We need a bench machine that seals filled plastic bags for small packers: coffee, tea, spare parts. They use hand bars now, one bag at a time. I want a continuous band sealer with its own conveyor: the bag lies flat, goes in on the right and comes out on the left with a finished, patterned seam, however wide its mouth is. Plan on 3,000 a year and a factory cost of about €250.

Bags weigh up to 1 kg, with 2.5 kg on the conveyor at once. They're 200 to 300 mm from mouth to bottom and lie 25 to 70 mm thick, so the mouth sits at half that height. The seam should be at least 8 mm wide, with 5 to 15 mm of film left above it as the user likes. Speed is adjustable up to at least 10 m/min, and bag and mouth must travel together or the seam puckers. Films run from PE to laminates, so heat up to 250 °C, ready within ten minutes. It stands in dry packing rooms, eight hours a day, on benches 600 mm deep, and gets 1 m of length. Two people lift it, so 35 kg at most. People will lean on the conveyor's front edge; allow 150 N.

Power is 220 V, 50 Hz, under 800 W, so that several can share a circuit. It needs an emergency stop, and the nips and hot parts must be guarded by something that only comes off with a tool. It must take the sealing bands our dealers stock: PTFE, 770 x 15 x 0.2 mm. We do our own machining, sheet metal, welding, coating and assembly. Nearby we can buy forgings, castings of every sort, mouldings in plastic and rubber, sintered parts, extrusions, springs, gears, plating and circuit boards.

**Design reasoning**

The bag's body lies toward the operator and can be any width, so nothing may stand in front of the seam at its own height. Everything that grips, heats and cools the mouth has to reach forward from behind. The other demands are that two bands and a conveyor keep one speed, and that the conveyor still moves to suit the bag.

**Holding the head from one side**

I compare two frames. In the first, a thick plate carries the bearings directly. In the second, a 4 mm plate locates separate bearing seats. A 10 mm plate of this size (556 x 264) would add 0.556 x 0.264 x 0.006 x 7850 = 6.9 kg and take a 30 kg machine past 35 kg. It would still be too thin to space two bearings well. So the plate is 4 mm S235, laser-cut and bored, and each of the three wheel shafts has a die-cast A380 seat 56 mm long with a 6201 at each end. The sealing line lies 46 mm ahead of the plate. Three equal seats a machine make 9,000 a year, enough for a die. The plate closes the front of a folded 2 mm DC01 hood, which needs no frame of its own.

**Two bands that must agree**

Separate motors for the two bands would need matched speed control, and the cost aim rules that out. One 50 W brushed gear motor drives everything that moves the bag. At 2400 rpm it gives 0.2 N m; through a 30:1 worm at about half efficiency that is 3 N m at 80 rpm. On 49 mm wheels the band runs at π x 49.2 x 80 = 12.4 m/min.

Equal gears of 37 teeth, module 1.375, lock the wheels together. Their centres want 50.9 mm, but two wheels with a band on each want 49.4 mm. I stagger the upper wheel 12.2 mm to the left, and both are satisfied. The five spur gears are one PA6 moulding, 15,000 a year. An acetal intermediate gear passes the drive on to the conveyor's take-off.

Each band is tensioned by a sprung idler. Of the spring's 58 N I expect 47 N to reach the band. At a friction of 0.1 over half a turn the strand tensions differ by a factor of 1.37, so the wheel pulls 47 x 0.37 / 2.37 = 7 N. The drag is about 3.2 N: two upper blocks press with some 16 N each, again at 0.1. The idler slides 10 mm inward, so a band comes off from the front once its guide belt is off.

**Melting, setting, marking**

The heating blocks are brass with a 10 mm land, each with a bought 300 W cartridge. The upper one has 114 mm of flat face, which gives 0.68 s of contact at 10 m/min. The lower block weighs about 0.45 kg, so reaching 250 °C takes 0.45 x 380 x 230 = 39 kJ, or 131 s before losses. Smaller cartridges would save power, but two of 300 W already fit under 800 W and leave heat for the film.

The seam must set before it is let go. Drilled brass cooling blocks follow, with 106 mm of flat face. A 92 mm fan blows through nine slots in the plate and through the blocks. The lower blocks stand on posts. The upper ones float on two guide screws each, and their bushes are slotted along the seam because the hot brass grows.

A knurled steel wheel then presses the pattern in against a silicone-tyred wheel. Its spring stands 47 mm from the arm's pivot and the wheel 29 mm, so 32 N at the spring gives 52 N on the seam. A knob on top sets it. Two cogged guide belts carry the mouth out.

**A conveyor that moves while it is driven**

A mouth at half the bag's thickness lies 12.5 to 35 mm above the conveyor. The seam's height is fixed, so the table moves: 30 mm up and 30 mm in and out. A motor of its own would avoid a linkage, but it would add cost and a second speed to match. I use a telescopic shaft with two pin-and-block joints. At the worst corner it spans 83 mm with 38 mm of rise, an angle of 25 degrees, and it telescopes 36 mm.

A chain inside the table drives the left roller. The roller's ends must cover the bearing seats, so it needs 54 mm. With equal sprockets it would outrun the bands by 13%. Sprockets of 10 and 11 teeth bring that to (55.5 / 49.2) x 10 / 11 = 1.025. The roller is in two aluminium halves with the chain between them.

The table hangs from two die-cast uprights. A 150 N lean at the front edge acts 170 mm ahead of the rear wall. An extruded spacer carries it to the upright, bearing 18.9 mm below an M8 bolt, so one bolt alone would see 150 x 170 / 18.9 = 1.35 kN. With the table raised, the upright's slotted section of 431 mm³ sees 150 x 178 / 431 = 62 MPa, before the conveyor's own weight.

**How it is made at 3,000 a year**

Hood, table, guard and brackets are punched or lasered and bent, with tapped collars drawn from the 2 mm sheet in place of nuts. Seats, embossing arm and table supports are die-cast with draft, and the seats are bored afterwards. The steel wheels and the free wheels' axles are turned from free-cutting steel. Handles, knobs and control panel are moulded. The gear motor, fan, heaters, controller, switches, bearings, chain and belts are bought.

**Putting it together**

The housing, panel and head are each built and wired on the bench. The head goes in from the front and is connected through the open rear. The foot members follow, then the conveyor with its supports; its belt goes on before the tail roller. The bands are tracked while the head is still open. Last come feed guide, guard and rear cover, then earth and insulation tests and trial seams.

**Against the brief**

- Length: met, 872 mm with the chain taken up. Depth: met, 458 mm with the table right out.
- Mass: met, 30 kg. The handles lie behind the balance point, so a hold at the front has to be added.
- Speed: met by calculation, 12.4 m/min. Bag and mouth together: the conveyor runs 2.5% fast and the guide belts, which bend on a smaller radius, up to 7% slow (45.6 / 49.2); seams to be tested for pucker, and the guide belts made thinner, in shallower grooves, if it shows.
- Seam width: met, a 10 mm land. Film above it: met, 1 to 19 mm from the seam's edge.
- Mouth height: met, 10 to 40 mm. Bag depth: met; the middle of a 200 or a 300 mm bag lies over the 153 mm belt.
- Load: sized for 3 kg; to be tested. Lean of 150 N: 62 MPa in the upright, and some 22 MPa more from 100 N of conveyor and bags, against about 160 MPa yield for A380; grip of the hand clamps to be tested.
- Heat: the controller covers 250 °C, but the upper block has no probe of its own; its temperature, seals and warm-up to be tested.
- Power: met, 680 W of 800 W. Stocked bands: met, drawn for 770 x 15 x 0.2 mm.
- Eight hours a day: not shown; the motor's heat and the wear of brushes, gears and bands need an endurance run.
- Emergency stop: partly missed. It is fitted, and it breaks both supply lines, but releasing it restarts whatever is still switched on, so the rockers must be turned off first. A self-holding relay behind the stop button, with a start button of its own, must be added before any machine is sold, to keep everything dead until that is pressed; it takes some cost and room in the panel. Where the two fit among the controls, and how the panel's loom reaches them, has to be worked out.
- Guarding: partly missed. The guard needs a screwdriver and covers the upper wheels and blocks. Ending 253 mm left of the middle, it would leave about 9 mm of the upper exit pulley bare, so it runs on to 270 mm and is folded back there to close its left end. But the nips at the seam's height, the lower blocks and the lower band stay within reach below it, and the coupling to the table is bare. The guard's right end, where mouths may still gape, is open, and there is no interlock. Before any machine is sold, screwed guards must cover all of these places. How narrow the slot between the guards must be to keep fingers from the nips and hot blocks, and whether a 70 mm bag still passes, has to be worked out and tried. So has a cover for the coupling that follows the table up and down, in and out. The model still lacks these added guards, as well as the relay and start button above.
- Cost: not costed; every part must be priced against the €250 before release. One motor, shared castings and gears, and folded sheet serve it.

Other trade-offs: the cut-outs open at 320 °C, which stops a runaway but doesn't save the bands, as PTFE is good to about 260 °C. That stays open: a limiter that trips sooner must be found. Blocks must cool with bands and fan running after work. An emergency stop halts both, so a way to lift the hot upper blocks with the guard on is still needed. Changing either heater means freeing its leads and taking its block out.

design.py (build123d, millimetres) builds the pieces and their assembly, and ends with product, the parts list, where each made piece names the folder of its shop programs. Its other words: bodies: what moves as one, the first standing still; joins: how the copies of a body hold; joints: a tree, each at 0 in the pose drawn; stops: copies that meet at the end of a range; loops: pins that close a linkage; couples: gears, screws, belts and cables; followers: pushed along until they touch; springs: their two ends; order: each copy with the way it comes from, and how far; show: about six seconds of the product at work; carries: the load of its use; yearly: how many are made in a year; spec: the ratings, loads, sizes and flows of such a product; drives: what moves each axis; tools: tool points with their payload; harnesses: wires and cables with their ends, holds and runs, cut to length. Part 1 of 6:

FILE: design.py
"""Horizontal continuous band sealer. Bags run toward -x; the mechanism plate's face is y = 0."""

import math

from build123d import *


# Fits: ISO 15 bearings, of clearance C3, sit in N7 seats and on k6 journals; a ring that stands under its load and must slide has an H7 seat or a g6 axle
W_6201, W_6001, W_606 = 10, 8, 6
SIZE_6201, SIZE_6001, SIZE_606 = (12, 32, W_6201), (12, 28, W_6001), (6, 17, W_606)
SEAT_6201, SEAT_6001, SEAT_606, SLIP_6201 = 31.98, 27.98, 16.99, 32.02
JOURNAL, JOURNAL_606, SHOULDER_D = 12.01, 6.005, 16
FAR_JOURNAL, WAIST, SLIP_AXLE = 12.005, 11.85, 11.98  # j6, where a bearing passes on to its own journal; the relief between two journals
HUB_BORE, HUB_SHAFT, HUB_FLAT, SHAFT_FLAT = 12, 11.97, 5, 4.97
SLIP_BORE, PIN_HOLE = 12.03, 2.98  # a hub that slides over a journal; the press fit of a 3 mm pin
LEAD_IN, RELIEF_W, RELIEF_DEEP, CENTRE_D, DRAFT, CORE_DRAFT, GATE_FLAT = 0.5, 1.3, 0.2, 3, 1.5, 3, 0.4
LOCK_D, LOCK_T = {3: 6.2, 4: 7.6, 5: 9.2, 6: 11.8}, {3: 0.8, 4: 0.9, 5: 1.2, 6: 1.6}  # DIN 127 B spring washers, pressed flat
CLEAR_M3, CLEAR_M4, CLEAR_M5, CLEAR_M6 = 3.4, 4.5, 5.5, 6.6  # ISO 273, medium
M3, M4, M5, M6, M8, M4_PITCH, M5_PITCH, M8_PITCH = 3, 4, 5, 6, 8, 0.7, 0.8, 1.25
WASHER_T, SMALL_WASHER_T, RIVET_D, RIVET_HOLE = 1, 0.8, 3, 3.1
COLLAR_H = {3: 1.3, 4: 1.5}  # drawn from 2 mm sheet, a collar has more thread than a nut
FLANGE_NUTS = {4: (7, 4.6, 10, 0.8), 6: (10, 6, 14.2, 1.1)}  # DIN 6923: flats, height, flange and its edge

# Housing
HALF, DEPTH, TOP, SOLE_Z = 281, 148, 275, 10
SHEET, SOLE_T, COVER_T, PLATE_T, LIP = 2, 2, 1.2, 4, 17
BACK = DEPTH - COVER_T
PLATE_HALF, RIM_X, RIM_LOW, RIM_HIGH, SOLE_LIP = 278, 270, 23, 264, 20
RIM_SCREWS = [(x, z) for z in (RIM_LOW, RIM_HIGH) for x in (-RIM_X, -90, 90, RIM_X)] + [(s * RIM_X, (RIM_LOW + RIM_HIGH) / 2) for s in (-1, 1)]
LOW_FEET = [(s * 266, y) for s in (-1, 1) for y in (22, 130)]
HANDLE_Y, HANDLE_Z, HANDLE_L, HANDLE_H, HANDLE_BOSS, HANDLE_BOSS_H = 76, 208, 126, 54, 53, 9
GRIP_L, GRIP_H, GRIP_DEEP, HANDLE_WALL = 90, 26.5, 18, 2.5
TAG_Y, TAG_Z, TAG_L, TAG_H, TAG_T = 78, 153, 96, 50, 0.5
TAG_RIVETS = [(a * (TAG_L / 2 - 4.5), b * (TAG_H / 2 - 4.5)) for a in (-1, 1) for b in (-1, 1)]
PLUGS, PLUG_HOLE = [(243, 251), (243, 146)], 10
LOW_FOOT_D, LOW_FOOT_WELL, LOW_FOOT_SEAT, FOOT_HOLE = 26, 10.5, SOLE_Z - 4, 5.3
HANDLE_BOSS_D, HANDLE_PILOT, HANDLE_CLAMP_L, HANDLE_CLAMP_W = 5.9, 2.3, 44, 8
VENTS, VENT = [(10 * k, z) for k in range(-9, 10) for z in (115, 165, 215)], (40, 4)  # in the rear cover

# Base
LEG_X, MEMBER_W, MEMBER_T, MEMBER_Z, MEMBER_H, MEMBER_FRONT, MEMBER_FLANGE_T = 266, 24, 2, 34, 36, -254, 4
MEMBER_BOLTS = [(236, 38), (236, 66)]
TALL_FOOT_Y, REACH_Y, REACH_Z, REACH, LIFT = -202, -188.5, 51, 15, 30
TALL_FOOT = [(22, 0, 2), (26.5, 12), (24.5, 13), (20.5, MEMBER_Z)]  # diameters, from the bench up
FOOT_NUT_Z, FOOT_WELL, MEMBER_FLANGE, MEMBER_FLANGE_IN = MEMBER_Z - 7, 13, (54, 48), 14
RAIL_Y, RAIL_Z, RAIL_H, RAIL_T, RAIL_W, RAIL_TAB = -201, 37, 32, 2, 24, 22
RAIL_HALF, SUPPORT_W = LEG_X - MEMBER_W / 2, MEMBER_W - 2 * MEMBER_T - 0.6
RAIL_STUDS = [(-216, 46), (-216, 60)]
NOSE_Y, NOSE_L, NOSE_H, HEEL_L, UPRIGHT_T, BOLT_SLOT = -270, 14, 4, 28, 16, 9
KNOB_D, KNOB_LOBES, KNOB_FLUTE, KNOB_FLUTE_DEEP, KNOB_NECK_D, KNOB_HUB_D, KNOB_HEX = 42, 7, 16, 3, 19, 22.6, 13
KNOB_NUT_Z, KNOB_NECK, KNOB_CAP_Z, KNOB_TOP, KNOB_CAP_D, KNOB_WALL, KNOB_BORE = 3.5, 9, 14, 21, 18, 2.5, 8.5
CAP_RIBS, CAP_RIB_D, CAP_RIB_OUT = range(30, 360, 60), 1.1, 0.2

# Sealing head; AHEAD sizes count forward from the plate
SEAM_Z, SEAM_AHEAD, SEAM_W = 201, 46, 10
WHEEL_D, BAND_L, BAND_W, BAND_T = 49, 770, 15, 0.2
MODULE, TEETH, IDLE_TEETH = 1.375, 37, 35
MESH, IDLE_MESH = MODULE * TEETH, MODULE * (TEETH + IDLE_TEETH) / 2
WHEEL_RISE = WHEEL_D / 2 + BAND_T
STAGGER = math.sqrt(MESH**2 - (2 * WHEEL_RISE) ** 2)
BAND_SPAN = (BAND_L - math.pi * (WHEEL_D + BAND_T)) / 2
DRIVE_X = -72
DRIVERS = [(DRIVE_X, SEAM_Z - WHEEL_RISE), (DRIVE_X - STAGGER, SEAM_Z + WHEEL_RISE)]
IDLERS = [(x + BAND_SPAN, z) for x, z in DRIVERS]
PULLEY_D, GUIDE_SPAN, GUIDE_W, GUIDE_T, GUIDE_AHEAD = 32, 162, 6, 4, 57
GUIDE_DEEP = GUIDE_T - BAND_T - 0.1  # the guide belts stand out of their grooves, and press on each other
PULLEY_STEP = (WHEEL_D - PULLEY_D) / 2
PULLEYS = [(x - GUIDE_SPAN, z + s * PULLEY_STEP) for (x, z), s in zip(DRIVERS, (1, -1))]
BACKING = (-146, DRIVERS[0][1])
SHAFTS = [*DRIVERS, BACKING]
SEAT_HALF, SEAT_SQUARE, SEAT_FLANGE, SEAT_PILOT = 28, 46, 5, 38
SEAT_BORE, SEAT_LEDGE, SEAT_FRONT_D, SEAT_REAR_D, END_THREAD = 28, SEAT_HALF - W_6201, 38, 36.4, 12
WHEEL_WAIST = SEAT_LEDGE - 1
SEAT_HOLES = [(a * 18, b * 18) for a in (-1, 1) for b in (-1, 1)]
WHEEL_BACK, WHEEL_WEB, WHEEL_FRONT, IDLER_FRONT = 35, 52, 65, 57
GUIDE_GROOVE, TYRE_BORE, TYRE_Z = (GUIDE_AHEAD - 0.2, GUIDE_AHEAD + GUIDE_W + 0.2), 39, (WHEEL_BACK + 1, WHEEL_WEB + 2)
DISH_FLOOR_D, DISH_MOUTH_D, IDLER_EDGE, BACKING_BOSS, BACKING_DISH = 33, 38, 2, 20, 30
AXLE_AHEAD, IDLER_BEARING, WHEEL_EYE, PULLEY_EYE, COVER_SHEET = 22, SEAM_AHEAD - W_6201 / 2, 27, 14.5, 0.8
AXLE_END, AXLE_HOLE, AXLE_SPIGOT, AXLE_SPIGOT_L = IDLER_BEARING + W_6201, 10, 10.04, 8
COVER_LINE = [(2.75, 0), (7, 0), (9.5, 1.6), (12.5, 0.6), (16, 3), (19, 2), (22, 2)]  # the silicone wheel's cover has two pressed rings
CIRCLIP_D, CIRCLIP_GROOVE = 33.7, (AXLE_END, AXLE_END + 1.3)  # DIN 472 32 x 1.2
STUD_HOLE, STUD_END, STUD_THREAD, PULLEY_THREAD, PULLEY_COLLAR, PULLEY_STEM = 8.1, -PLATE_T - 9, 1 - PLATE_T, 7, 14, 9
SLIDER_HALF, IDLER_IN, IDLER_OUT, ROD_AHEAD, BUTTON_X = 12, 10, 3, 9.5, 280
LUG_W, LUG_H, IDLER_SEAT_W = 10, 14, 35
SLIDER_W, SLIDER_H, ROD_BORE, ROD_D, ROD_L, BUTTON_D, BUTTON_H, BUTTON_CROSS = 20, 18, 6, 5.95, 112, 12, 4, (6.4, 1.4, 2)
LUG_LEFT, LUG_WALL, LUG_NOSE, IDLER_CROWN, IDLER_LAND = -46, 5, 18, 0.1, 8
BED_H, BED_CAST, JACK_PAD, JACK_L = AXLE_AHEAD - SLIDER_H - 0.1, 4.2, 9, 12
IDLER_HOLES = [(SLIDER_HALF + IDLER_OUT + LUG_W / 2, s * 12) for s in (-1, 1)]
# The seat rocks on a heel beside its two screws, which press it onto two tracking screws clear of the wheel: half a turn tilts the axle 0.4 degrees.
JACKS, SEAT_HEEL, SEAT_HEEL_H = [(-28, s * 11) for s in (-1, 1)], (20.5, 23.5), 1

# Embossing unit
EMBOSSER = (BACKING[0], BACKING[1] + WHEEL_D)
ARM_L, ARM_BACK, ARM_SWING, ARM_R, ARM_PEG = 29, 10, 12, 8, 2
EMBOSS_W, KNURL_W, KNURL_STEP = 18, 12, 1.5
PIVOT_BORE, PIVOT_PIN, PIVOT_COLLAR, PIVOT_GROOVE = 8, 7.95, 14, (AXLE_AHEAD + 0.4, AXLE_AHEAD + 1.15)
PIVOT = (EMBOSSER[0] + ARM_L, EMBOSSER[1])
PRESS_X, PRESS_AHEAD, PRESS_KNOB_Z, PRESS_STUD = -164, 16, 285, 25
PRESS_KNOB_D, PRESS_KNOB_H, PRESS_FLUTE, PRESS_FLUTE_DEEP, PRESS_NECK_D, PRESS_NECK = 31, 12, 11, 2.5, 16, 12
PRESS_HEAD_Z, PRESS_CUP, PRESS_CUP_D, PRESS_CUP_BORE, PRESS_PILOT_D, PRESS_STEM_D, ARM_PEG_D = 15, 3, 14, 8.2, 8.6, 5, 8.6
BUSH_HOLE, BUSH_KNURL, BUSH_FLANGE_D, BUSH_FLANGE_T, BUSH_TOP = 11, 11.08, 14, 3, TOP + 1
PRESS_FLOOR, PRESS_SEAT_Z = PIVOT[1] + ARM_R, PRESS_KNOB_Z - PRESS_STUD - PRESS_CUP
PEG_EDGE = (PIVOT[0] - PRESS_X + ARM_PEG_D / 2 - LEAD_IN, ARM_R + ARM_PEG)
PRESS_STEM_Z = PIVOT[1] + PEG_EDGE[0] * math.sin(math.radians(ARM_SWING)) + PEG_EDGE[1] * math.cos(math.radians(ARM_SWING))  # the lifted arm's peg meets the stem

# Blocks and holding plates
BLOCK_W, BLOCK_H, POST_H, SHELF_T, SHELF_AHEAD = 22, 26, 16, 3, 58
COOL_X, COOL_L, COOL_POSTS, COOL_FIRST, COOL_PITCH, COOL_HOLES = -47, 114, (17, 95), 16, 13.6, 7
HEAT_X, HEAT_L, HEAT_POSTS, HEATER_DEEP, HEATER_SCREW = 73, 125, (12, 97), 11, 33
UPPER_HEAT_L = 122  # lifted, it clears the upper idler when that is pushed in for a belt change
COOL_HOLE_D, COOL_HOLE_DEEP, POST_D, HEATER_D, HEATER_SHEATH, HEATER_L = 10.5, 14, 10, 12, 11.96, 95
POSTS = [COOL_X + x for x in COOL_POSTS] + [HEAT_X + x for x in HEAT_POSTS]
HANGERS = [COOL_X + sum(COOL_POSTS) / 2, HEAT_X + sum(HEAT_POSTS) / 2]
BLOCK_LOW, BLOCK_HIGH = SEAM_Z - BAND_T - BLOCK_H, SEAM_Z + BAND_T + BLOCK_H
SHELF_X, SHELF_LOW, SHELF_HIGH = (-40, 184), BLOCK_LOW - POST_H - SHELF_T, BLOCK_HIGH + 8.5
SHELF_SCREWS, SHELF_SCREW_UP, SHELF_ROOT, HANGER_SLOT, DRIVER_HOLE = (-12, 66, 152), 11, 9, (11, 3), 9
BLOCK_LIFT, HANGER_AHEAD, HANGER_W, HANGER_T, HANGER_TONGUE, HANGER_SCREW, THIN_NUT = 3.5, 4.5, 16, 1.5, 7, 14, 2
BLOCK_FALL, TAB_FALL = 1, 1.1  # the upper blocks rest on the belts, with this travel left under the screws' heads and under the tabs
TAB_T, TAB_LOW, TAB_HIGH, TAB_HEEL, TAB_TOE, TAB_L, TAB_W, TAB_RIVET, TAB_RIVET_HOLE = 1.5, 3, 3.7, 7.1, 2.3, 18, 13.5, 2, 2.1
SHELF_TOP, SPRING_FOOT = SHELF_HIGH + SHELF_T, BLOCK_HIGH + THIN_NUT
TAB_Z, TAB_AHEAD = SHELF_TOP + TAB_LOW + TAB_FALL, SEAM_AHEAD + HANGER_AHEAD - HANGER_T
TAB_DOWN = math.floor(math.degrees(math.asin((TAB_FALL + BLOCK_LIFT) / (TAB_L - TAB_LOW))))  # pressed below level, the lever prises the block up to its stop
GUIDE_HOLE, GUIDE_STUB, GUIDE_COLLAR, GUIDE_BUSH, GUIDE_BORE, GUIDE_POCKET = 10, 10.04, 12, (-4, 4.5), (4.8, 4.05), 7
GUIDE_SHANK, GUIDE_SCREW_L, GUIDE_THREAD, GUIDE_HEAD, GUIDE_HEAD_H = 3.97, 23, 11, 7, 2
HEATER_BORE, HEATER_IN, KNOCK_OUT, CUT_OUT, CUT_OUT_H, SENSOR, SENSOR_H, STUD_DEEP = 102, 4, 5, (44, -21), 15, (61, -21), 8, 8
BLOCK_NOSE, BLOCK_RAMP, COOL_LEAN, HEAT_LEAN = 3, (4, 0.8), (11, 0), (0, 15)
BLOCK_SIDE = [(BLOCK_W / 2, -BLOCK_H), (BLOCK_W / 2, -4.5), (BLOCK_W / 2 - 2, -2.5), (SEAM_W / 2 + 1.5, -1.5), (SEAM_W / 2, 0)]
BLOCK_SECTION = BLOCK_SIDE + [(-y, z) for y, z in BLOCK_SIDE[::-1]]
HEATER_ENDS, CUT_OUTS = ([(HEAT_X + x, SEAM_Z + s * (BAND_T - z)) for s in (-1, 1)] for x, z in ((HEATER_IN, -HEATER_DEEP), CUT_OUT))
SENSOR_AT, BLOCK_GAP_X, GROMMET_HOLE, GROMMET_BORE = (HEAT_X + SENSOR[0], SEAM_Z - BAND_T + SENSOR[1]), (COOL_X + COOL_L + HEAT_X) / 2, 12, 8
# Each grommet lies straight behind its leads; those of the upper block stand at half its lift
GROMMETS = [(x, z + (BLOCK_LIFT / 2 if z > SEAM_Z else 0)) for x, z in [*[(BLOCK_GAP_X, z) for _, z in HEATER_ENDS], *CUT_OUTS, SENSOR_AT]]

# Coil springs: wire, outside diameter, active coils, free and fitted length
BLOCK_SPRING = (0.6, 6.4, 5, 14.5, SHELF_TOP - SPRING_FOOT)  # 5.8 N each; stainless, for the heat; it stands on the lock nut, whose 7 mm spanner passes it
IDLER_SPRING = (1.3, 10, 13, 51, -SLIDER_HALF - LUG_LEFT)  # 58 N, of which 47 N reach the sealing belt: it pulls 7 N against 3 N of drag
PRESS_SPRING = (1.4, 12, 5.5, 29, PRESS_SEAT_Z - PRESS_FLOOR)  # 9 N backed off, 32 N as set, 85 N screwed down

# Guard and feed guide
GUARD_X, GUARD_AHEAD, GUARD_LOW, GUARD_T, GUARD_CORNER, GUARD_GAP = (-270, 270), 73, 212, 1.2, 30, 6  # the closed left end stops short of the plate screws' heads
GUARD_SLOTS, GUARD_PITCH, GUARD_SLOT, GUARD_SLOT_Z = 40, 10.4, (31, 3.5), 237
GUARD_SCREWS, GUARD_BEVEL, GUARD_NOTCH = [(PRESS_X, 36), (178, 28)], (11.5, 10), 12
BRACKET_TOP, BRACKET_T, BRACKET_DOWN = TOP - GUARD_T, 4, 19
BRACKET_PITCHES, BRACKET_EDGE, BRACKET_REACH = (24, 12), 6, 58  # they reach past the guard's centre of mass
BRACKET_SCREWS = [(x + s * pitch / 2, BRACKET_TOP - BRACKET_DOWN) for (x, _), pitch in zip(GUARD_SCREWS, BRACKET_PITCHES) for s in (-1, 1)]
FEED_X, FEED_WALL, FEED_FRONT, FEED_T, FEED_H = (265, 408), -34, -64, 1.2, 24
FEED_Z, FEED_TAB, FEED_TAB_H, FEED_RAMP, FEED_FLARE = SEAM_Z - BAND_T - FEED_T, (302, 321), 7, 26, 4
FEED_STUD, FEED_OUT, FEED_IN, FEED_ARM_T, FEED_TONGUE = (292, -42), 6, 12, 5, 18
FEED_KEY, FEED_KEY_W, FEED_KEY_T, FEED_SLOT_W = (-54, -22), 8, 3, 8.2
FEED_SCREWS, FEED_LEG, FEED_REST = [(256, 210), (RIM_X, 210)], 18, (345, -48)

# Conveyor
TABLE_FRONT, TABLE_W, TABLE_LEFT, TABLE_RIGHT = -270, 170, -405, 411
TABLE_REAR, TABLE_Y, TABLE_IN = TABLE_FRONT + TABLE_W, TABLE_FRONT + TABLE_W / 2, TABLE_W / 2 - SHEET
TABLE_LOW, TABLE_END_Z, TABLE_KINK, DECK_X, CLAMP_Z = 75, 95, 315, (-345, 310), 95
UPRIGHT_Z, SUPPORT_WALL, SUPPORT_WEB, SUPPORT_RIBS = (TABLE_LOW + 7, CLAMP_Z + LIFT + 9), 3.5, 3.5, (-242, -159, -128)
BELT_TOP, BELT_W, BELT_T, TAIL_D = 161, 153, 1.5, 49
HEAD_D, ROLLER_CROWN, ROLLER_LAND = 54, 0.3, 80  # both rollers fall away on each side of a middle land, to centre the belt
DECK_Z = BELT_TOP - BELT_T
HEAD_Z, TAIL_Z, MIDDLE = DECK_Z - HEAD_D / 2, DECK_Z - TAIL_D / 2, (-199, 131)
TAIL_X, TAIL_SLOT, TAKE_UP, LET_OFF = 356, (330, 400), 6, 12
CHAIN_PITCH, CHAIN_ROLLER, CHAIN_LINKS, CHAIN_WRAP = 9.525, 6.35, 48, 5  # ISO 606 06B, with five links round each sprocket
CHAIN_RUN = CHAIN_LINKS // 2 - CHAIN_WRAP
CHAIN_TAKE_UP, CHAIN_LET_OFF = 3, 8  # the driving roller's seats slide in slots, by more than a pitch in all
CHAIN_GUIDE_X, CHAIN_GUIDE_END, CHAIN_GUIDE_Z, CHAIN_GUIDE_T = (-335, -222), -182, 109, 1.5
CHAIN_GUIDE_W, CHAIN_GUIDE_WEB, CHAIN_GUIDE_FLANGE, OIL_SLOT_AT, OIL_SLOT = 20, 15.5, 15, (-305, 132), (36, 8)
EAR_R, TWO_EARS, THREE_EARS = 20, (0, 180), (90, 210, 330)
SEAT_EARS, MIDDLE_SEAT_TURN, REAR_EAR_R = (0, 60, 180, 300), 30, 25  # one seat takes two screws or, turned, three
ROLLER_GAP, ROLLER_END, ROLLER_SKIRT, ROLLER_SCREW, WALL_LEDGE, WALL_BEARING, SHIM_D, SHIM_T = 11, TABLE_IN - 2, 50.4, 45, 1.7, 2, 18, 1
ROLLER_SEAT_T = WALL_BEARING + W_6201
ROLLER_FLOOR = TABLE_IN - ROLLER_SEAT_T - SHIM_T
TAIL_HALF, TAIL_BORE = BELT_W / 2 + 1, 28
TAIL_LEDGE, TAIL_GROOVE = TAIL_HALF - W_6201, (TAIL_HALF + 0.1, TAIL_HALF + 1.25)  # DIN 6799 9
# Sprockets: teeth, outside diameter, end of the hub and its set screw; 10 to 11 gives the 54 roller the pace of the 49 wheels
SPROCKET, ROLLER_SPROCKET = (10, 34, 19, 13), (11, 37, ROLLER_GAP, 7)
SPROCKET_W, SPROCKET_TIP_W, SPROCKET_HUB_D, SPROCKET_SEAT, SPROCKET_FLANK = 5.3, 3.4, 20, CHAIN_ROLLER / 2 + 0.1, 30
WALL_SEAT_D, WALL_EAR_D, WALL_EYE = 38.6, 8.6, 26
MIDDLE_FLANGE_D, MIDDLE_EAR_D, MIDDLE_SEAT_T, MIDDLE_HOLE, MIDDLE_MOUTH, MIDDLE_EYE, MIDDLE_COLLAR = 42, 10, 4, 36, 32, 23, (14, 4)
MIDDLE_FLAT, *ROLLER_FLATS = [(z - 7, z + 7) for z in (SPROCKET[-1], -ROLLER_SCREW, ROLLER_SPROCKET[-1], ROLLER_SCREW)]  # under the set screws
SPACER_BORE, SPACER_WALL, SPACER_FOOT, SPACER_PORT, SPACER_THREAD, SPACER_SCREWS = 8.5, 2.2, 3, 3.3, 12, [(s * 15, -15) for s in (-1, 1)]
BEAD, BEAD_L, BEAD_W = (338, 102), 102, 10
BEAD_SLOPE = math.degrees(math.atan2(TABLE_END_Z - TABLE_LOW, -TABLE_LEFT - TABLE_KINK))
EYE_D, EYE_W, EYE_SEAT, EYE_OUT, TENSION_KNOB_L, TENSION_NECK = 25, 12, 11.95, 8, 14, 3
TENSION_KNOB_D, TENSION_FLUTES, TENSION_HUB_D, TENSION_INSERT_D, STUD_L, STUD_IN, TABLE_LUG = 21, (18, 2.2, 0.6), 10, 6, 60, 6, 15
EYES_Y, LUG_HOLES_Z = [TABLE_FRONT - EYE_OUT, TABLE_REAR + EYE_OUT], (TAIL_Z, 114)
TRAY_X, TRAY_TOP, TRAY_H, TRAY_T, TRAY_CORNER = (298, 463), 163, 15, 1, 30
TRAY_END_H, TRAY_EDGE, TRAY_SCREWS = 9, 4, [(329, 152.5), (401, 152.5)]

# Gear train, coupling and motor support
TAKE_OFF = (MIDDLE[0], 123)
GEAR_Y, GEAR_W, GEAR_L, GEAR_SCREW, GEAR_SCREW_HOLE = SEAT_HALF, 12, 23, 18, 4.2
GEAR_WEB, GEAR_NUT, GEAR_NUT_H, GEAR_ROOT, GEAR_HUB_D, GEAR_RIM = (-8.5, -6), 10.4, 3.2, 0.45, 17, 4.2
GEAR_BACKLASH, GEAR_LAND, GEAR_RELIEF, GEAR_PIN, GEAR_CLIP_Y = 0.25, 8, 0.1, 11.85, GEAR_Y + GEAR_W + 1.2
GEAR_ADDENDUM, GEAR_DEDENDUM = 0.85, 1.4  # modules: the tips stay clear of the rounded roots when the nylon swells
TAKE_OFF_EARS, TAKE_OFF_EAR_R, TAKE_OFF_SEATS = (30, 150, 270), 24, [(-9, -18), (-GEAR_Y, W_6001 - GEAR_Y)]
TAKE_OFF_D, TAKE_OFF_EAR_D, TAKE_OFF_BACK, TAKE_OFF_BOSS_D, TAKE_OFF_MOUTH, TAKE_OFF_EYE = 42, 10, PLATE_T + 4, 35, 32.6, 24
CROSS_Y = (-4, TABLE_REAR - 2)
YOKE_D, YOKE_GAP, YOKE_HEAD, YOKE_L, YOKE_THROAT, YOKE_EAR, YOKE_NOSE = 22, 12.2, 14, 23, 10, 4.5, 4
BLOCK_SQUARE, OUTER_L, OUTER_HEX, OUTER_BORE, INNER_L, INNER_PIN, BAR_HEX, BAR_ENDS = 12, 60, 20, 9.5, 21, 17, 8, (-71, -10.5)
BAR_SLIDE, FORK_NECK_D, YOKE_SOCKET, TRUNNION_HOLE, CROSS_PIN_HOLE = BAR_HEX + 0.1, 14, 12, 5, 2.53
TRUNNION_D, TRUNNION_HALF, CROSS_PIN_TIGHT, CROSS_PIN_FREE = 4.98, 10.5, 2.48, 2.6  # the cross pin, tight in the block, keeps the hardened pin in
MIDDLE_BEARING, MIDDLE_YOKE = TABLE_REAR - CROSS_Y[1] + YOKE_L, TABLE_Y - CROSS_Y[1] + YOKE_L  # the yoke's end, from the rear wall and from the table's middle
MIDDLE_END = TABLE_IN - WALL_BEARING
MIDDLE_JOURNAL = MIDDLE_END - W_6201 - 1
COUPLING_TILT = math.degrees(math.atan2(MIDDLE[1] - TAKE_OFF[1], CROSS_Y[0] - CROSS_Y[1]))
BOX_Y, SUPPORT_T, SUPPORT_HALF, SUPPORT_WING, SUPPORT_DOWN, SUPPORT_UP = 62, 4, 40, 60, 44, 33
SUPPORT_HOLES = [(s * (SUPPORT_WING - 7), y) for s in (-1, 1) for y in (-8, 8 - SUPPORT_DOWN)]

# The gear motor: a worm gearbox of frame 030 with a hollow shaft, on an IEC 63 B14 motor flange
MOTOR_RPM, WORM_TEETH, WORM_CENTRES, WORM_D, WORM_WHEEL_W, WORM_END = 2400, 30, 30, 16.5, 14, -34
BOX_MID, BOX_PILOT, BOX_PILOT_H, BOX_BOLT_R, BOX_THREAD, CORNERS = 26.5, 55, 3, 32.5, 9, (45, 135, 225, 315)
BOX_L, BOX_W, BOX_WEB, BOX_DRUM, BOX_BOSS_D, BOX_NECK = 80, 56, 27, 56.6, 15.6, 24.5
BOX_FEET, BOX_FOOT_T, BOX_FOOT_HOLE, BOX_FOOT_HOLES = (-57, 40), 5.5, 6.5, [(a * 27, b * 22) for a in (-1, 1) for b in (-1, 1)]
BOX_FLANGE, MOTOR_FLANGE, MOTOR_FLANGE_T, MOTOR_BOLT_R, MOTOR_SPIGOT, MOTOR_SHAFT_D, MOTOR_SHAFT_L = 55, 90, 10, 37.5, (60, 2.5), 11, 23
HOLLOW_D, HOLLOW_BORE, HOLLOW_HALF, HOLLOW_KEYWAY, OUTPUT_D, OUTPUT_COLLAR = 22.4, 14, 31.5, 9.3, 13.98, 18
KEY_W, KEY_L, KEY_FLOOR = 5, 25, 4  # DIN 6885 A 5 x 5
OUTPUT_GROOVE_D, OUTPUT_GROOVE = 13.4, (-HOLLOW_HALF - 1.2, -HOLLOW_HALF - 0.1)  # DIN 471 14 x 1

# Controls and electrics
PANEL_X, PANEL_Y, PANEL_L, PANEL_W, PANEL_H, PANEL_T, PANEL_RIM = 138, 73, 258, 126, 5, 2.5, 10
PANEL_TOP, PANEL_BORDER, PANEL_BORDER_H = TOP + PANEL_H, 4.5, 0.5
PANEL_SCREWS = [(x, s * (PANEL_W - PANEL_RIM) / 2) for x in (-100, 0, 100) for s in (-1, 1)]  # from below
STOP, SPEED, CONTROLLER = (42, 68), (134, 51), (214, 78)
ROCKERS = [(83 + 34 * k, 98) for k in range(3)]
STOP_HOLE, SPEED_HOLE, CONTROLLER_HOLE, ROCKER_HOLE, STOP_STROKE = 22.3, 9.8, (68.2, 68.2), (22, 28.5), 4
PANEL_EDGE, PANEL_SKIRT, PANEL_RIBS, PANEL_BOSS_D, PANEL_INSERT_D, PANEL_INSERT_L = 2, 12, (-74, 34), 7, 4, 3
FAN, FAN_SQUARE, FAN_T, FAN_PITCH = (10, 192), 92, 25, 82.5
DUCT_SQUARE, DUCT_DEEP, DUCT_T, FAN_BORE = 98, 15, 1.2, 88
AIR_SLOTS, AIR_SLOT = [(FAN[0] + 10.5 * k, SEAM_Z) for k in range(-4, 5)], (54, 7)  # 3300 mm2
FAN_HOLES = [(a * FAN_PITCH / 2, b * FAN_PITCH / 2) for a in (-1, 1) for b in (-1, 1)]
INLET, INLET_HOLE, BREAKER, BREAKER_HOLE, BREAKER_DEEP = (100, 48), (27.5, 32), (100, 125), (36, 46), 44  # on the left end
STRAP_HOLES, STRAP_L, STRAP_W, STRAP_T = (-29, 29), 70, 24, 2
BOARD, RELAY, TERMINALS = (-155, 100), (218, 80), (120, 70)  # on the sole plate
VOLTS, MOTOR_WATTS, MOTOR_L = 220, 50, 125
BOARD_L, BOARD_W, BOARD_R, BOARD_T = 100, 60, 2, 1.6
BOARD_MAINS, BOARD_MOTOR, BOARD_KNOB, BOARD_EDGE_Y = (-33, -25.5), (-3, 4.5), (23, 28, 33), 6 - BOARD_W / 2  # screw terminals
BOARD_HOLES = [(a * (BOARD_L / 2 - 5), b * (BOARD_W / 2 - 5)) for a in (-1, 1) for b in (-1, 1)]
RELAY_HOLES, TERMINAL_HOLES, DEVICE_FOOT = [(-34, 0), (34, 0)], [(-52, 0), (52, 0)], 6
STANDOFF_D, STANDOFF_L, SOLE_TOP = 4.2, 10, SOLE_Z + SOLE_T

# Terminals
STRIP_POLES, STRIP_ROW, STRIP_FACE, STRIP_H = [9 * k - 40.5 for k in range(10)], 5.5, 11, 13.5
RELAY_POLES, RELAY_ROW, RELAY_FACE, RELAY_H = (-9, 0, 9), 22, 26, 27.5
CONTROLLER_POLES, CONTROLLER_ROW, CONTROLLER_DEEP, CONTROLLER_CASE = [8 * k - 24 for k in range(7)], 26, 86, 67.8
STOP_POLES, STOP_ROW, STOP_DEEP, STOP_DISC_T, STOP_BLOCK, SCREW_HEAD_H = (-8, 8), 13, 50, 0.8, (38, 30), 2
ROCKER_POLES, ROCKER_ROWS, ROCKER_DEEP = (-5.5, 5.5), (10, 0), 26
INLET_PINS, INLET_DEEP, BREAKER_POLES, BREAKER_ROW, BREAKER_H = [(-7, 3), (7, 3), (0, 7)], 32, (9, -9), 24, 85  # line, neutral and earth to IEC 60320 C14
KNOB_LUGS, KNOB_LUG_END, KNOB_CASE_H = (-7, 0, 7), (-22, -3), 10
FAN_BACK, FAN_LEAD_IN, FAN_LEAD_DOWN = PLATE_T + DUCT_DEEP + FAN_T, 15, 36
MOTOR_LEAD_DOWN, MOTOR_BUSH_D, MOTOR_BUSH_H = 22, 10, 3

# Earth points: one ring to a screw, on a spot of 12 that is masked from the paint
SOLE_EARTHS = [(-229, 130), (10, 70), (-85, 130), (30, 130), (160, 130)]  # for the inlet, the mechanism plate, the motor, the rear cover and the panel
PLATE_EARTHS = [(36, 56), (80, 78), (101, 78), (54, 64)]  # for the sole plate, both heaters and the fan
COVER_EARTH, FAN_EARTH, FAN_EARTH_DEEP, LUG_T = (30, 55), (41, -31), 7, 0.8

# What holds the wiring: the main loom and the speed lead have lanes of their own on the sole plate
SIGNAL_LANE, FRONT_LANE, REAR_LANE = 20, 46, 116
SOLE_ANCHORS = [(x, y) for y, screws in ((FRONT_LANE, (-225, -115)), (REAR_LANE, (-45, 35, 110, 210)), (SIGNAL_LANE, (-100, 15, 130))) for x in screws]
PLATE_ANCHORS, ANCHOR_TURNS = [(62, 100), (175, 100), (160, 180)], (90, 90, 180)  # for the fan's leads, the speed lead and the thermocouple
ANCHOR_W, ANCHOR_REACH, ANCHOR_FOOT, ANCHOR_H, TIE_SLOT = 10, 10, 2, 5.6, (5.2, 1.8)
PAD_SQUARE, PAD_BRIDGE, PAD_FOOT, PAD_H = 20, 11, 1.5, 4.5
WALL_PAD_Z, STOP_PAD_Z, SIDE_PAD, REAR_PADS, PANEL_LOOM_Z = 65, 245, (56, 225), (-22, 14), 220
CLIPS, CLIP_BORE, CLIP_RISE, CLIP_SCREW, CLIP_LEGS, CLIP_W = [(86 + 21 * k, 124) for k in range(4)], 4, 4.3, 10, 2, 10

# The cord set lies in one loop on the bench behind the housing
CORD_D, INLET_FLANGE, INLET_FLOOR, CONNECTOR_GRIP, CONNECTOR_L = 7.2, 3, -14, 42, 62
CORD_L, CORD_FALL = 1500, [[-385, 118, 50], [-400, 165, 28]]
CORD_LOOP = [(-375, 225), (-310, 245), (-100, 250), (80, 265), (165, 262), (200, 222), (165, 182), (80, 178), (-100, 180), (-255, 182), (-310, 155)]
PLUG_AT, PLUG_D, PLUG_NOSE, PLUG_DEEP, PLUG_FLOOR, PLUG_GRIP, PLUG_L = (-325, 10), 39.5, 36.8, 17.5, 15.2, 38, 62  # CEE 7/7


def polar(r, angle):
    return r * math.cos(math.radians(angle)), r * math.sin(math.radians(angle))


def around(centre, offsets):
    return [(centre[0] + a, centre[1] + b) for a, b in offsets]


def ring(r, angles):
    return [polar(r, a) for a in angles]


def heading(a, b):
    return math.degrees(math.atan2(b[1] - a[1], b[0] - a[0]))


def meshing_both(a, b, distance):
    """The centre of a gear that meshes with those at a and b, to the right of the way from a to b."""
    return around(a, [polar(distance, heading(a, b) - math.degrees(math.acos(math.dist(a, b) / 2 / distance)))])[0]


def phase(a, turn, teeth_a, b, teeth_b, near):
    """The turn of the gear at b, close to near, at which it meshes with the gear at a."""
    way, pitch = heading(a, b), 360 / teeth_b
    angle = way + 180 + pitch / 2 - (turn - way) * teeth_a / teeth_b
    return angle + round((near - angle) / pitch) * pitch


def pitch_radius(teeth):
    return CHAIN_PITCH / 2 / math.sin(math.pi / teeth)


def seated_pins(teeth, way):
    """The chain's pins on a sprocket, anticlockwise round the tooth that points along way."""
    return ring(pitch_radius(teeth), [way + 360 * (k - CHAIN_WRAP / 2) / teeth for k in range(CHAIN_WRAP + 1)])


HEAD_PINS, MIDDLE_PINS = seated_pins(ROLLER_SPROCKET[0], 180), seated_pins(SPROCKET[0], 0)
CHAIN_SPAN = math.sqrt((CHAIN_RUN * CHAIN_PITCH) ** 2 - (HEAD_PINS[0][1] - MIDDLE_PINS[-1][1]) ** 2) + HEAD_PINS[0][0] - MIDDLE_PINS[-1][0]
HEAD = (MIDDLE[0] - math.sqrt(CHAIN_SPAN**2 - (HEAD_Z - MIDDLE[1]) ** 2), HEAD_Z)
CHAIN_TILT = heading(HEAD, MIDDLE)
OUTPUT = meshing_both(BACKING, DRIVERS[0], MESH)
INTERMEDIATE = meshing_both(BACKING, TAKE_OFF, IDLE_MESH)
SOLE_SCREWS = around(RELAY, RELAY_HOLES) + around(TERMINALS, TERMINAL_HOLES) + SOLE_EARTHS + SOLE_ANCHORS
TAKE_OFF_TURN = 180
INTERMEDIATE_TURN = phase(TAKE_OFF, TAKE_OFF_TURN, TEETH, INTERMEDIATE, IDLE_TEETH, 0)
BACKING_TURN = phase(INTERMEDIATE, INTERMEDIATE_TURN, IDLE_TEETH, BACKING, TEETH, 90)
OUTPUT_TURN = phase(BACKING, BACKING_TURN, TEETH, OUTPUT, TEETH, 90)
LOWER_TURN = phase(OUTPUT, OUTPUT_TURN, TEETH, DRIVERS[0], TEETH, 30)
SHAFT_TURNS = [LOWER_TURN, phase(DRIVERS[0], LOWER_TURN, TEETH, DRIVERS[1], TEETH, 90), BACKING_TURN]

# Planes that look along -y and +x with z upright: sketch on (x, z) and on (y, z)
FRONT, SIDE = Plane.XZ, Plane.YZ
WORM_LINE = SIDE.shift_origin((0, -WORM_CENTRES, 0))
CUT = Mode.SUBTRACT


# ---------------------------------------------------------------- features


def outline(points, plane=Plane.XY):
    """A closed sketch through corners (x, y) or (x, y, radius)."""
    corners = []
    for before, here, after in zip(points[-1:] + points[:-1], points, points[1:] + points[:1]):
        p, r = Vector(*here[:2]), here[2] if len(here) > 2 else 0
        u, v = (Vector(*before[:2]) - p).normalized(), (Vector(*after[:2]) - p).normalized()
        half = math.radians(u.get_angle(v)) / 2
        corners.append([p + u * r / math.tan(half), p + (u + v).normalized() * (r / math.sin(half) - r), p + v * r / math.tan(half)] if r else [p])
    area = sum(a[0] * b[1] - a[1] * b[0] for a, b in zip(points, points[1:] + points[:1]))
    corners = corners if area > 0 else [c[::-1] for c in corners[::-1]]
    with BuildSketch(plane) as sketch:
        with BuildLine():
            for corner, following in zip(corners, corners[1:] + corners[:1]):
                if len(corner) == 3:
                    ThreePointArc(*corner)
                if (corner[-1] - following[0]).length > 1e-6:
                    Line(corner[-1], following[0])
        make_face()
    return sketch.sketch


def folded(points, t, plane=Plane.XY):
    """The section of a sheet that lies to the left of a line of points; every bend has an inside radius of t."""
    line = [Vector(*p) for p in points]
    ways = [(b - a).normalized() for a, b in zip(line, line[1:])]
    near, far = [], []
    for p, u, v in zip(line, ways[:1] + ways, ways + ways[-1:]):
        turn = u.cross(v).Z
        q = p + Vector(-u.Y - v.Y, u.X + v.X) * (t / (1 + u.dot(v)))
        radii = (0, 0) if abs(turn) < 1e-9 else (2 * t, t) if turn > 0 else (t, 2 * t)
        near.append((p.X, p.Y, radii[0]))
        far.append((q.X, q.Y, radii[1]))
    return outline(near + far[::-1], plane)


def prism(points, start, end, plane=Plane.XY, mode=Mode.ADD):
    extrude(outline(points, plane.offset(start)), end - start, dir=plane.z_dir, mode=mode)


def fold(points, t, start, end, plane=Plane.XY):
    extrude(folded(points, t, plane.offset(start)), end - start, dir=plane.z_dir)


def oblong(length, width, r=0, at=(0, 0)):
    return [(at[0] + a * length / 2, at[1] + b * width / 2, r) for a, b in ((-1, -1), (1, -1), (1, 1), (-1, 1))]


def slab(x, y, z, mode=Mode.ADD):
    with Locations((sum(x) / 2, sum(y) / 2, sum(z) / 2)):
        Box(abs(x[1] - x[0]), abs(y[1] - y[0]), abs(z[1] - z[0]), mode=mode)


def turned(profile, mode=Mode.ADD, plane=Plane.XY):
    """Revolves corners (diameter, z) or (diameter, z, radius) about the plane's z."""
    section = outline([(d / 2, *rest) for d, *rest in profile], Plane(plane.origin, plane.x_dir, -plane.y_dir))
    revolve(section, Axis(plane.origin, plane.z_dir), mode=mode)


def stepped(start, steps, edge=0.4):
    """A shaft along z from start: (diameter, end) for each step, with both ends chamfered and a lead-in up to each tighter fit."""
    profile, z = [(0, start), (steps[0][0] - 2 * edge, start)], start + edge
    for (before, _), (d, end), (after, _) in zip(steps[:1] + steps, steps, steps[1:] + steps[-1:]):
        profile += [(d, z + (1 if 0 < d - before < 0.2 else 0)), (d, end - (1 if 0 < d - after < 0.2 else 0))]
        z = end
    turned(profile[:-1] + [(d, z - edge), (d - 2 * edge, z), (0, z)])


def bosses(places, d, start, end, plane=Plane.XY, mode=Mode.ADD):
    with Locations(*[plane.location * Pos(a, b, (start + end) / 2) for a, b in places]):
        Cylinder(d / 2, abs(end - start), mode=mode)


def holes(places, d, start, end, plane=Plane.XY):
    bosses(places, d, start, end, plane, CUT)


def bore(d, start, end):
    holes([(0, 0)], d, start, end)


def collars(places, d, t, face, way, plane=Plane.XY):
    """Tapped holes in a sheet, which are drawn out to collars on its far side."""
    bosses(places, d + t, face, face + way * (t + COLLAR_H[d]), plane)
    holes(places, d, face, face + way * (t + COLLAR_H[d]), plane)


def tapered(points, start, end, angle=DRAFT, plane=Plane.XY, mode=Mode.ADD):
    """A prism with draft: it narrows from start to end."""
    extrude(outline(points, plane.offset(start)), end - start, taper=angle, mode=mode)


def cones(places, d, start, end, angle=DRAFT, plane=Plane.XY, mode=Mode.ADD):
    """Round bosses with draft, d across at start."""
    radii = (d / 2, d / 2 - abs(end - start) * math.tan(math.radians(angle)))
    with Locations(*[plane.location * Pos(a, b, (start + end) / 2) for a, b in places]):
        Cone(*(radii if end > start else radii[::-1]), abs(end - start), mode=mode)


def groove(d, start, end, outside=WHEEL_D):
    turned([(d, start), (outside, start), (outside, end), (d, end)], CUT)


def relief(d, shoulder, way):
    """The undercut at the foot of a shoulder, on a diameter that runs on toward way."""
    groove(round(d) - 2 * RELIEF_DEEP, shoulder, shoulder + way * RELIEF_W)


def lead_ins(places, d, mouth, way, plane=Plane.XY):
    """Chamfers the mouths of holes that run on toward way."""
    cones(places, d + 2 * LEAD_IN, mouth, mouth + way * 2 * LEAD_IN, 45, plane, CUT)


def seat(d, mouth, floor):
    """A bore on z with a lead-in, for what is pressed in."""
    bore(d, mouth, floor)
    lead_ins([(0, 0)], d, mouth, math.copysign(1, floor - mouth))


def centre_hole(end, way):
    turned([(0, end), (CENTRE_D, end), (0, end + way * CENTRE_D / 2 / math.tan(math.radians(30)))], CUT)


def root_fillets(part, levels, radius, axis=Axis.Z):
    """Rounds the inside corners that lie at these levels."""
    flat = [e for e in part.edges() for level in levels if all(abs((e @ k).dot(axis.direction) - level) < 1e-4 for k in (0, 0.5, 1))]
    fillet([e for e in flat if e.is_interior], radius)


def slots(places, length, width, start, end, plane=Plane.XY, angle=90):
    with BuildSketch(plane.offset(start)) as sketch:
        with Locations(*places):
            SlotOverall(length, width, rotation=angle)
    extrude(sketch.sketch, end - start, dir=plane.z_dir, mode=CUT)


def flat_bore(start, end, stock=0):
    """A bore of 12 with a flat toward +x, 11 across; with stock for the broach, it has draft."""
    with BuildSketch(Plane.XY.offset(start)) as sketch:
        Circle(HUB_BORE / 2 - stock)
        with Locations((HUB_FLAT - stock + 2, 0)):
            Rectangle(4, 12, mode=CUT)
    extrude(sketch.sketch, end - start, taper=0.6 if stock else 0, mode=CUT)


def shaft_flat(start, end):
    slab((SHAFT_FLAT, 7), (-6, 6), (start, end), CUT)


def hexagon(flats):
    return ring(flats / math.sqrt(3), range(0, 360, 60))

def fluted(d, count, flute, deep, z, blend=0):
    """The outline of a grip: a circle with round flutes."""
    with BuildSketch(Plane.XY.offset(z)) as sketch:
        Circle(d / 2)
        with PolarLocations(d / 2 + flute / 2 - deep, count):
            Circle(flute / 2, mode=CUT)
        if blend:
            fillet(sketch.vertices(), blend)
    return sketch.sketch


def wrapped(r1, r2, centre):
    """The corners of the outline round a circle at the origin and another at centre."""
    way, lean = heading((0, 0), centre), math.degrees(math.acos((r1 - r2) / math.hypot(*centre)))
    corners = []
    for at, r, first, sweep in ((centre, r2, way - lean, 2 * lean), ((0, 0), r1, way + lean, 360 - 2 * lean)):
        reach = r / math.cos(math.radians(sweep / 4))
        corners += [(*p, r) for p in around(at, ring(reach, (first + sweep / 4, first + 3 * sweep / 4)))]
    return corners


def eared(d, reach, angles, ear, start, end):
    """A drafted flange: a disc drawn out to a round ear at each angle."""
    lean, corners = math.degrees(math.acos((d - ear) / 2 / reach)), []
    for angle, following in zip(angles, [*angles[1:], angles[0] + 360]):
        corners += [(*p, ear / 2) for p in around(polar(reach, angle), ring(ear / 2 / math.cos(math.radians(lean)), [angle]))]
        half = (following - angle) / 2 - lean
        corners.append((*polar(d / 2 / math.cos(math.radians(half)), angle + lean + half), d / 2))
    tapered(corners, start, end)


def gate_flat(edge, end):
    """A drafted flat from z = 0 to end, on an ear that reaches to -edge; the gate is trimmed flush with it."""
    flat = GATE_FLAT - edge
    prism([(flat, 0), (flat + abs(end) * math.tan(math.radians(DRAFT)), end), (flat - 2, end), (flat - 2, 0)], -5, 5, FRONT, CUT)


def cored(d, mouth, floor):
    """A seat on z as it is cast: drafted and rounded, with stock for boring."""
    narrow = d - 0.4 - 2 * abs(floor - mouth) * math.tan(math.radians(CORE_DRAFT))
    turned([(0, mouth), (d - 0.4, mouth), (narrow, floor, 0.6), (0, floor)], CUT)


def involute(module, teeth, backlash, z, rounding, inset=0):
    """The outline of a 20 degree gear, with a tooth on +x; each gap ends in an arc that is rounding deep."""
    pitch = module * teeth / 2
    base, root, tip = pitch * math.cos(math.radians(20)), pitch - GEAR_DEDENDUM * module - inset, pitch + GEAR_ADDENDUM * module - inset
    unwound = lambda r: math.degrees(math.tan(math.acos(base / r)) - math.acos(base / r))
    half = lambda r: math.degrees((math.pi * module / 2 - backlash - 2 * inset) / 2 / pitch) + unwound(pitch) - unwound(max(r, base))
    foot = root + rounding
    radii = [foot + (tip - foot) * k / 4 for k in range(5)]
    with BuildSketch(Plane.XY.offset(z)) as sketch:
        with BuildLine():
            for k in range(teeth):
                a, step = 360 * k / teeth, 360 / teeth
                Spline(*[polar(r, a - half(r)) for r in radii])
                ThreePointArc(*ring(tip, (a - half(tip), a, a + half(tip))))
                Spline(*[polar(r, a + half(r)) for r in radii[::-1]])
                ThreePointArc(polar(foot, a + half(foot)), polar(root, a + step / 2), polar(foot, a + step - half(foot)))
        make_face()
    return sketch.sketch


def barbs(half, width, under, places=(0,), plane=FRONT):
    """Snap barbs on two opposite walls, catching below a panel whose underside is at z = under."""
    for s in (-1, 1):
        for at in places:
            prism([(s * (half - 0.5), under), (s * (half + 0.8), under), (s * half, under - 4), (s * (half - 0.5), under - 4)], at - width / 2, at + width / 2, plane)


# ---------------------------------------------------------------- housing


def make_housing():
    bend = 2 * SHEET
    with BuildPart() as part:
        fold([(HALF, SOLE_Z), (HALF, TOP), (-HALF, TOP), (-HALF, SOLE_Z)], SHEET, -BACK + bend, -PLATE_T - bend, FRONT)
        fold([(BACK, TOP - LIP), (BACK, TOP), (PLATE_T, TOP), (PLATE_T, TOP - LIP)], SHEET, LIP + 0.5 - HALF, HALF - LIP - 0.5, SIDE)
        for s in (-1, 1):
            fold([(s * (HALF - LIP), PLATE_T), (s * HALF, PLATE_T), (s * HALF, BACK), (s * (HALF - LIP), BACK)][::s], SHEET, SOLE_Z, TOP - bend - 0.5)
        for y, way in ((PLATE_T, -1), (BACK, 1)):
            collars([(x, z) for x, z in RIM_SCREWS if z > RIM_LOW or abs(x) == RIM_X], M4, SHEET, -y, way, FRONT)
        holes(FEED_SCREWS[1:], CLEAR_M5, 0, -PLATE_T - SHEET, FRONT)  # room for a screw's tip
        prism(oblong(PANEL_L - 2 * PANEL_RIM, PANEL_W - 2 * PANEL_RIM, 0, (PANEL_X, PANEL_Y)), TOP - SHEET, TOP, mode=CUT)
        holes(around((PANEL_X, PANEL_Y), PANEL_SCREWS), CLEAR_M3, TOP - SHEET, TOP)
        prism(oblong(2 * HANDLE_BOSS + 8, GRIP_H + 2 * HANDLE_WALL + 1.5, 0, (HANDLE_Y, HANDLE_Z)), -HALF, HALF, SIDE, CUT)
        holes(around((TAG_Y, TAG_Z), TAG_RIVETS), RIVET_HOLE, HALF - SHEET, HALF, SIDE)
        prism(oblong(*INLET_HOLE, 0, INLET), -HALF, SHEET - HALF, SIDE, CUT)  # IEC 60320 C14 inlet with fuse
        prism(oblong(*BREAKER_HOLE, 0, BREAKER), -HALF, SHEET - HALF, SIDE, CUT)
        holes([(BREAKER[0] + y, BREAKER[1]) for y in STRAP_HOLES], CLEAR_M4, -HALF, SHEET - HALF, SIDE)
    return part.part


def make_sole_plate():
    half, bend, rim = HALF - SHEET, 2 * SOLE_T, HALF - LIP - 0.5
    with BuildPart() as part:
        fold([(-half, SOLE_LIP), (-half, 0), (half, 0), (half, SOLE_LIP)], SOLE_T, -BACK + bend + 2, -PLATE_T - bend - 2, FRONT)
        fold([(PLATE_T, SOLE_LIP), (PLATE_T, 0), (BACK, 0), (BACK, SOLE_LIP)], SOLE_T, -rim, rim, SIDE)
        for y, way in ((PLATE_T, -1), (BACK, 1)):
            collars([(x, z - SOLE_Z) for x, z in RIM_SCREWS if z == RIM_LOW and abs(x) < rim], M4, SOLE_T, -y, way, FRONT)
        collars(LOW_FEET, M4, SOLE_T, 0, 1)
        collars(SOLE_SCREWS, M4, SOLE_T, SOLE_T, -1)
        holes(around(BOARD, BOARD_HOLES), STANDOFF_D, 0, SOLE_T)
    return part.part


def make_mechanism_plate():
    tapped_m4 = [p for c in SHAFTS for p in around(c, SEAT_HOLES)] + [p for c in IDLERS for p in around(c, IDLER_HOLES)]
    tapped_m4 += [(x, z + SHELF_SCREW_UP) for z in (SHELF_LOW, SHELF_HIGH) for x in SHELF_SCREWS]
    tapped_m4 += BRACKET_SCREWS + FEED_SCREWS + PLATE_EARTHS + around(FAN, FAN_HOLES) + around(TAKE_OFF, ring(TAKE_OFF_EAR_R, TAKE_OFF_EARS))
    tapped_m4 += around((CLIP_SCREW, 0), CLIPS) + PLATE_ANCHORS
    with BuildPart() as part:
        prism(oblong(2 * PLATE_HALF, TOP - SOLE_Z - 1, 2, (0, (TOP + SOLE_Z) / 2)), -PLATE_T, 0)
        holes(tapped_m4, M4, -PLATE_T, 0)
        holes(RIM_SCREWS + around(OUTPUT, SUPPORT_HOLES), CLEAR_M4, -PLATE_T, 0)
        holes([(s * x, z) for s in (-1, 1) for x, z in MEMBER_BOLTS], CLEAR_M6, -PLATE_T, 0)
        holes([*PULLEYS, PIVOT], STUD_HOLE, -PLATE_T, 0)
        holes([INTERMEDIATE], AXLE_HOLE, -PLATE_T, 0)
        holes(PLUGS, PLUG_HOLE, -PLATE_T, 0)
        holes(GROMMETS, GROMMET_HOLE, -PLATE_T, 0)
        holes([*SHAFTS, TAKE_OFF], SEAT_PILOT, -PLATE_T, 0)
        lead_ins(SHAFTS, SEAT_PILOT, 0, -1)
        slots(AIR_SLOTS, *AIR_SLOT, -PLATE_T, 0)  # cooling air
    return part.part


def make_rear_cover():
    with BuildPart() as part:
        prism(oblong(2 * PLATE_HALF, TOP - SOLE_Z - 4, 3, (0, (TOP + SOLE_Z) / 2)), 0, COVER_T)
        holes(RIM_SCREWS, CLEAR_M4, 0, COVER_T)
        holes([(-COVER_EARTH[0], COVER_EARTH[1])], M4, 0, COVER_T)  # flush clinch stud M4
        slots(VENTS, *VENT, 0, COVER_T)
    return part.part


def make_handle():
    wall = HANDLE_WALL
    with BuildPart() as part:
        tapered(oblong(HANDLE_L, HANDLE_H, 5), 0, wall, 2)
        tapered(oblong(GRIP_L + 2 * wall, GRIP_H + 2 * wall, 2.5 + wall), 0, -GRIP_DEEP - wall, 2)
        fillet(part.edges().group_by(Axis.Z)[0], 1.2 + wall)
        tapered(oblong(GRIP_L, GRIP_H, 2.5), wall, -GRIP_DEEP, 2, mode=CUT)
        fillet(part.faces().sort_by(Axis.Z)[-1].inner_wires()[0].edges(), 0.7 + wall)
        fillet(part.faces().sort_by(Axis.Z)[-1].outer_wire().edges(), 1.5)
        root_fillets(part, [-GRIP_DEEP], 1.2)
        cones([(s * HANDLE_BOSS, 0) for s in (-1, 1)], HANDLE_BOSS_D, 0, -HANDLE_BOSS_H, 0.6)
        root_fillets(part, [0], 0.7)
        holes([(s * HANDLE_BOSS, 0) for s in (-1, 1)], HANDLE_PILOT, -HANDLE_BOSS_H, 0)
    return part.part


def make_handle_clamp():
    half, high = HANDLE_CLAMP_L / 2, HANDLE_BOSS_H
    with BuildPart() as part:
        fold([(half, 0), (half, high), (-half, high), (-half, 0)], SHEET, -HANDLE_CLAMP_W / 2, HANDLE_CLAMP_W / 2, SIDE)
        bore(CLEAR_M3, 0, high)
    return part.part


def make_rating_plate():
    with BuildPart() as part:
        prism(oblong(TAG_L, TAG_H, 2), 0, TAG_T)
        holes(TAG_RIVETS, RIVET_HOLE, 0, TAG_T)
    return part.part


def make_low_foot():
    with BuildPart() as part:
        turned([(0, 0), (LOW_FOOT_D - 0.6, 0, 1.5), (LOW_FOOT_D, SOLE_Z), (0, SOLE_Z)])
        turned([(0, 0), (LOW_FOOT_WELL + 0.5, 0), (LOW_FOOT_WELL, LOW_FOOT_SEAT), (0, LOW_FOOT_SEAT)], CUT)
        bore(CLEAR_M4, 0, SOLE_Z)
    return part.part
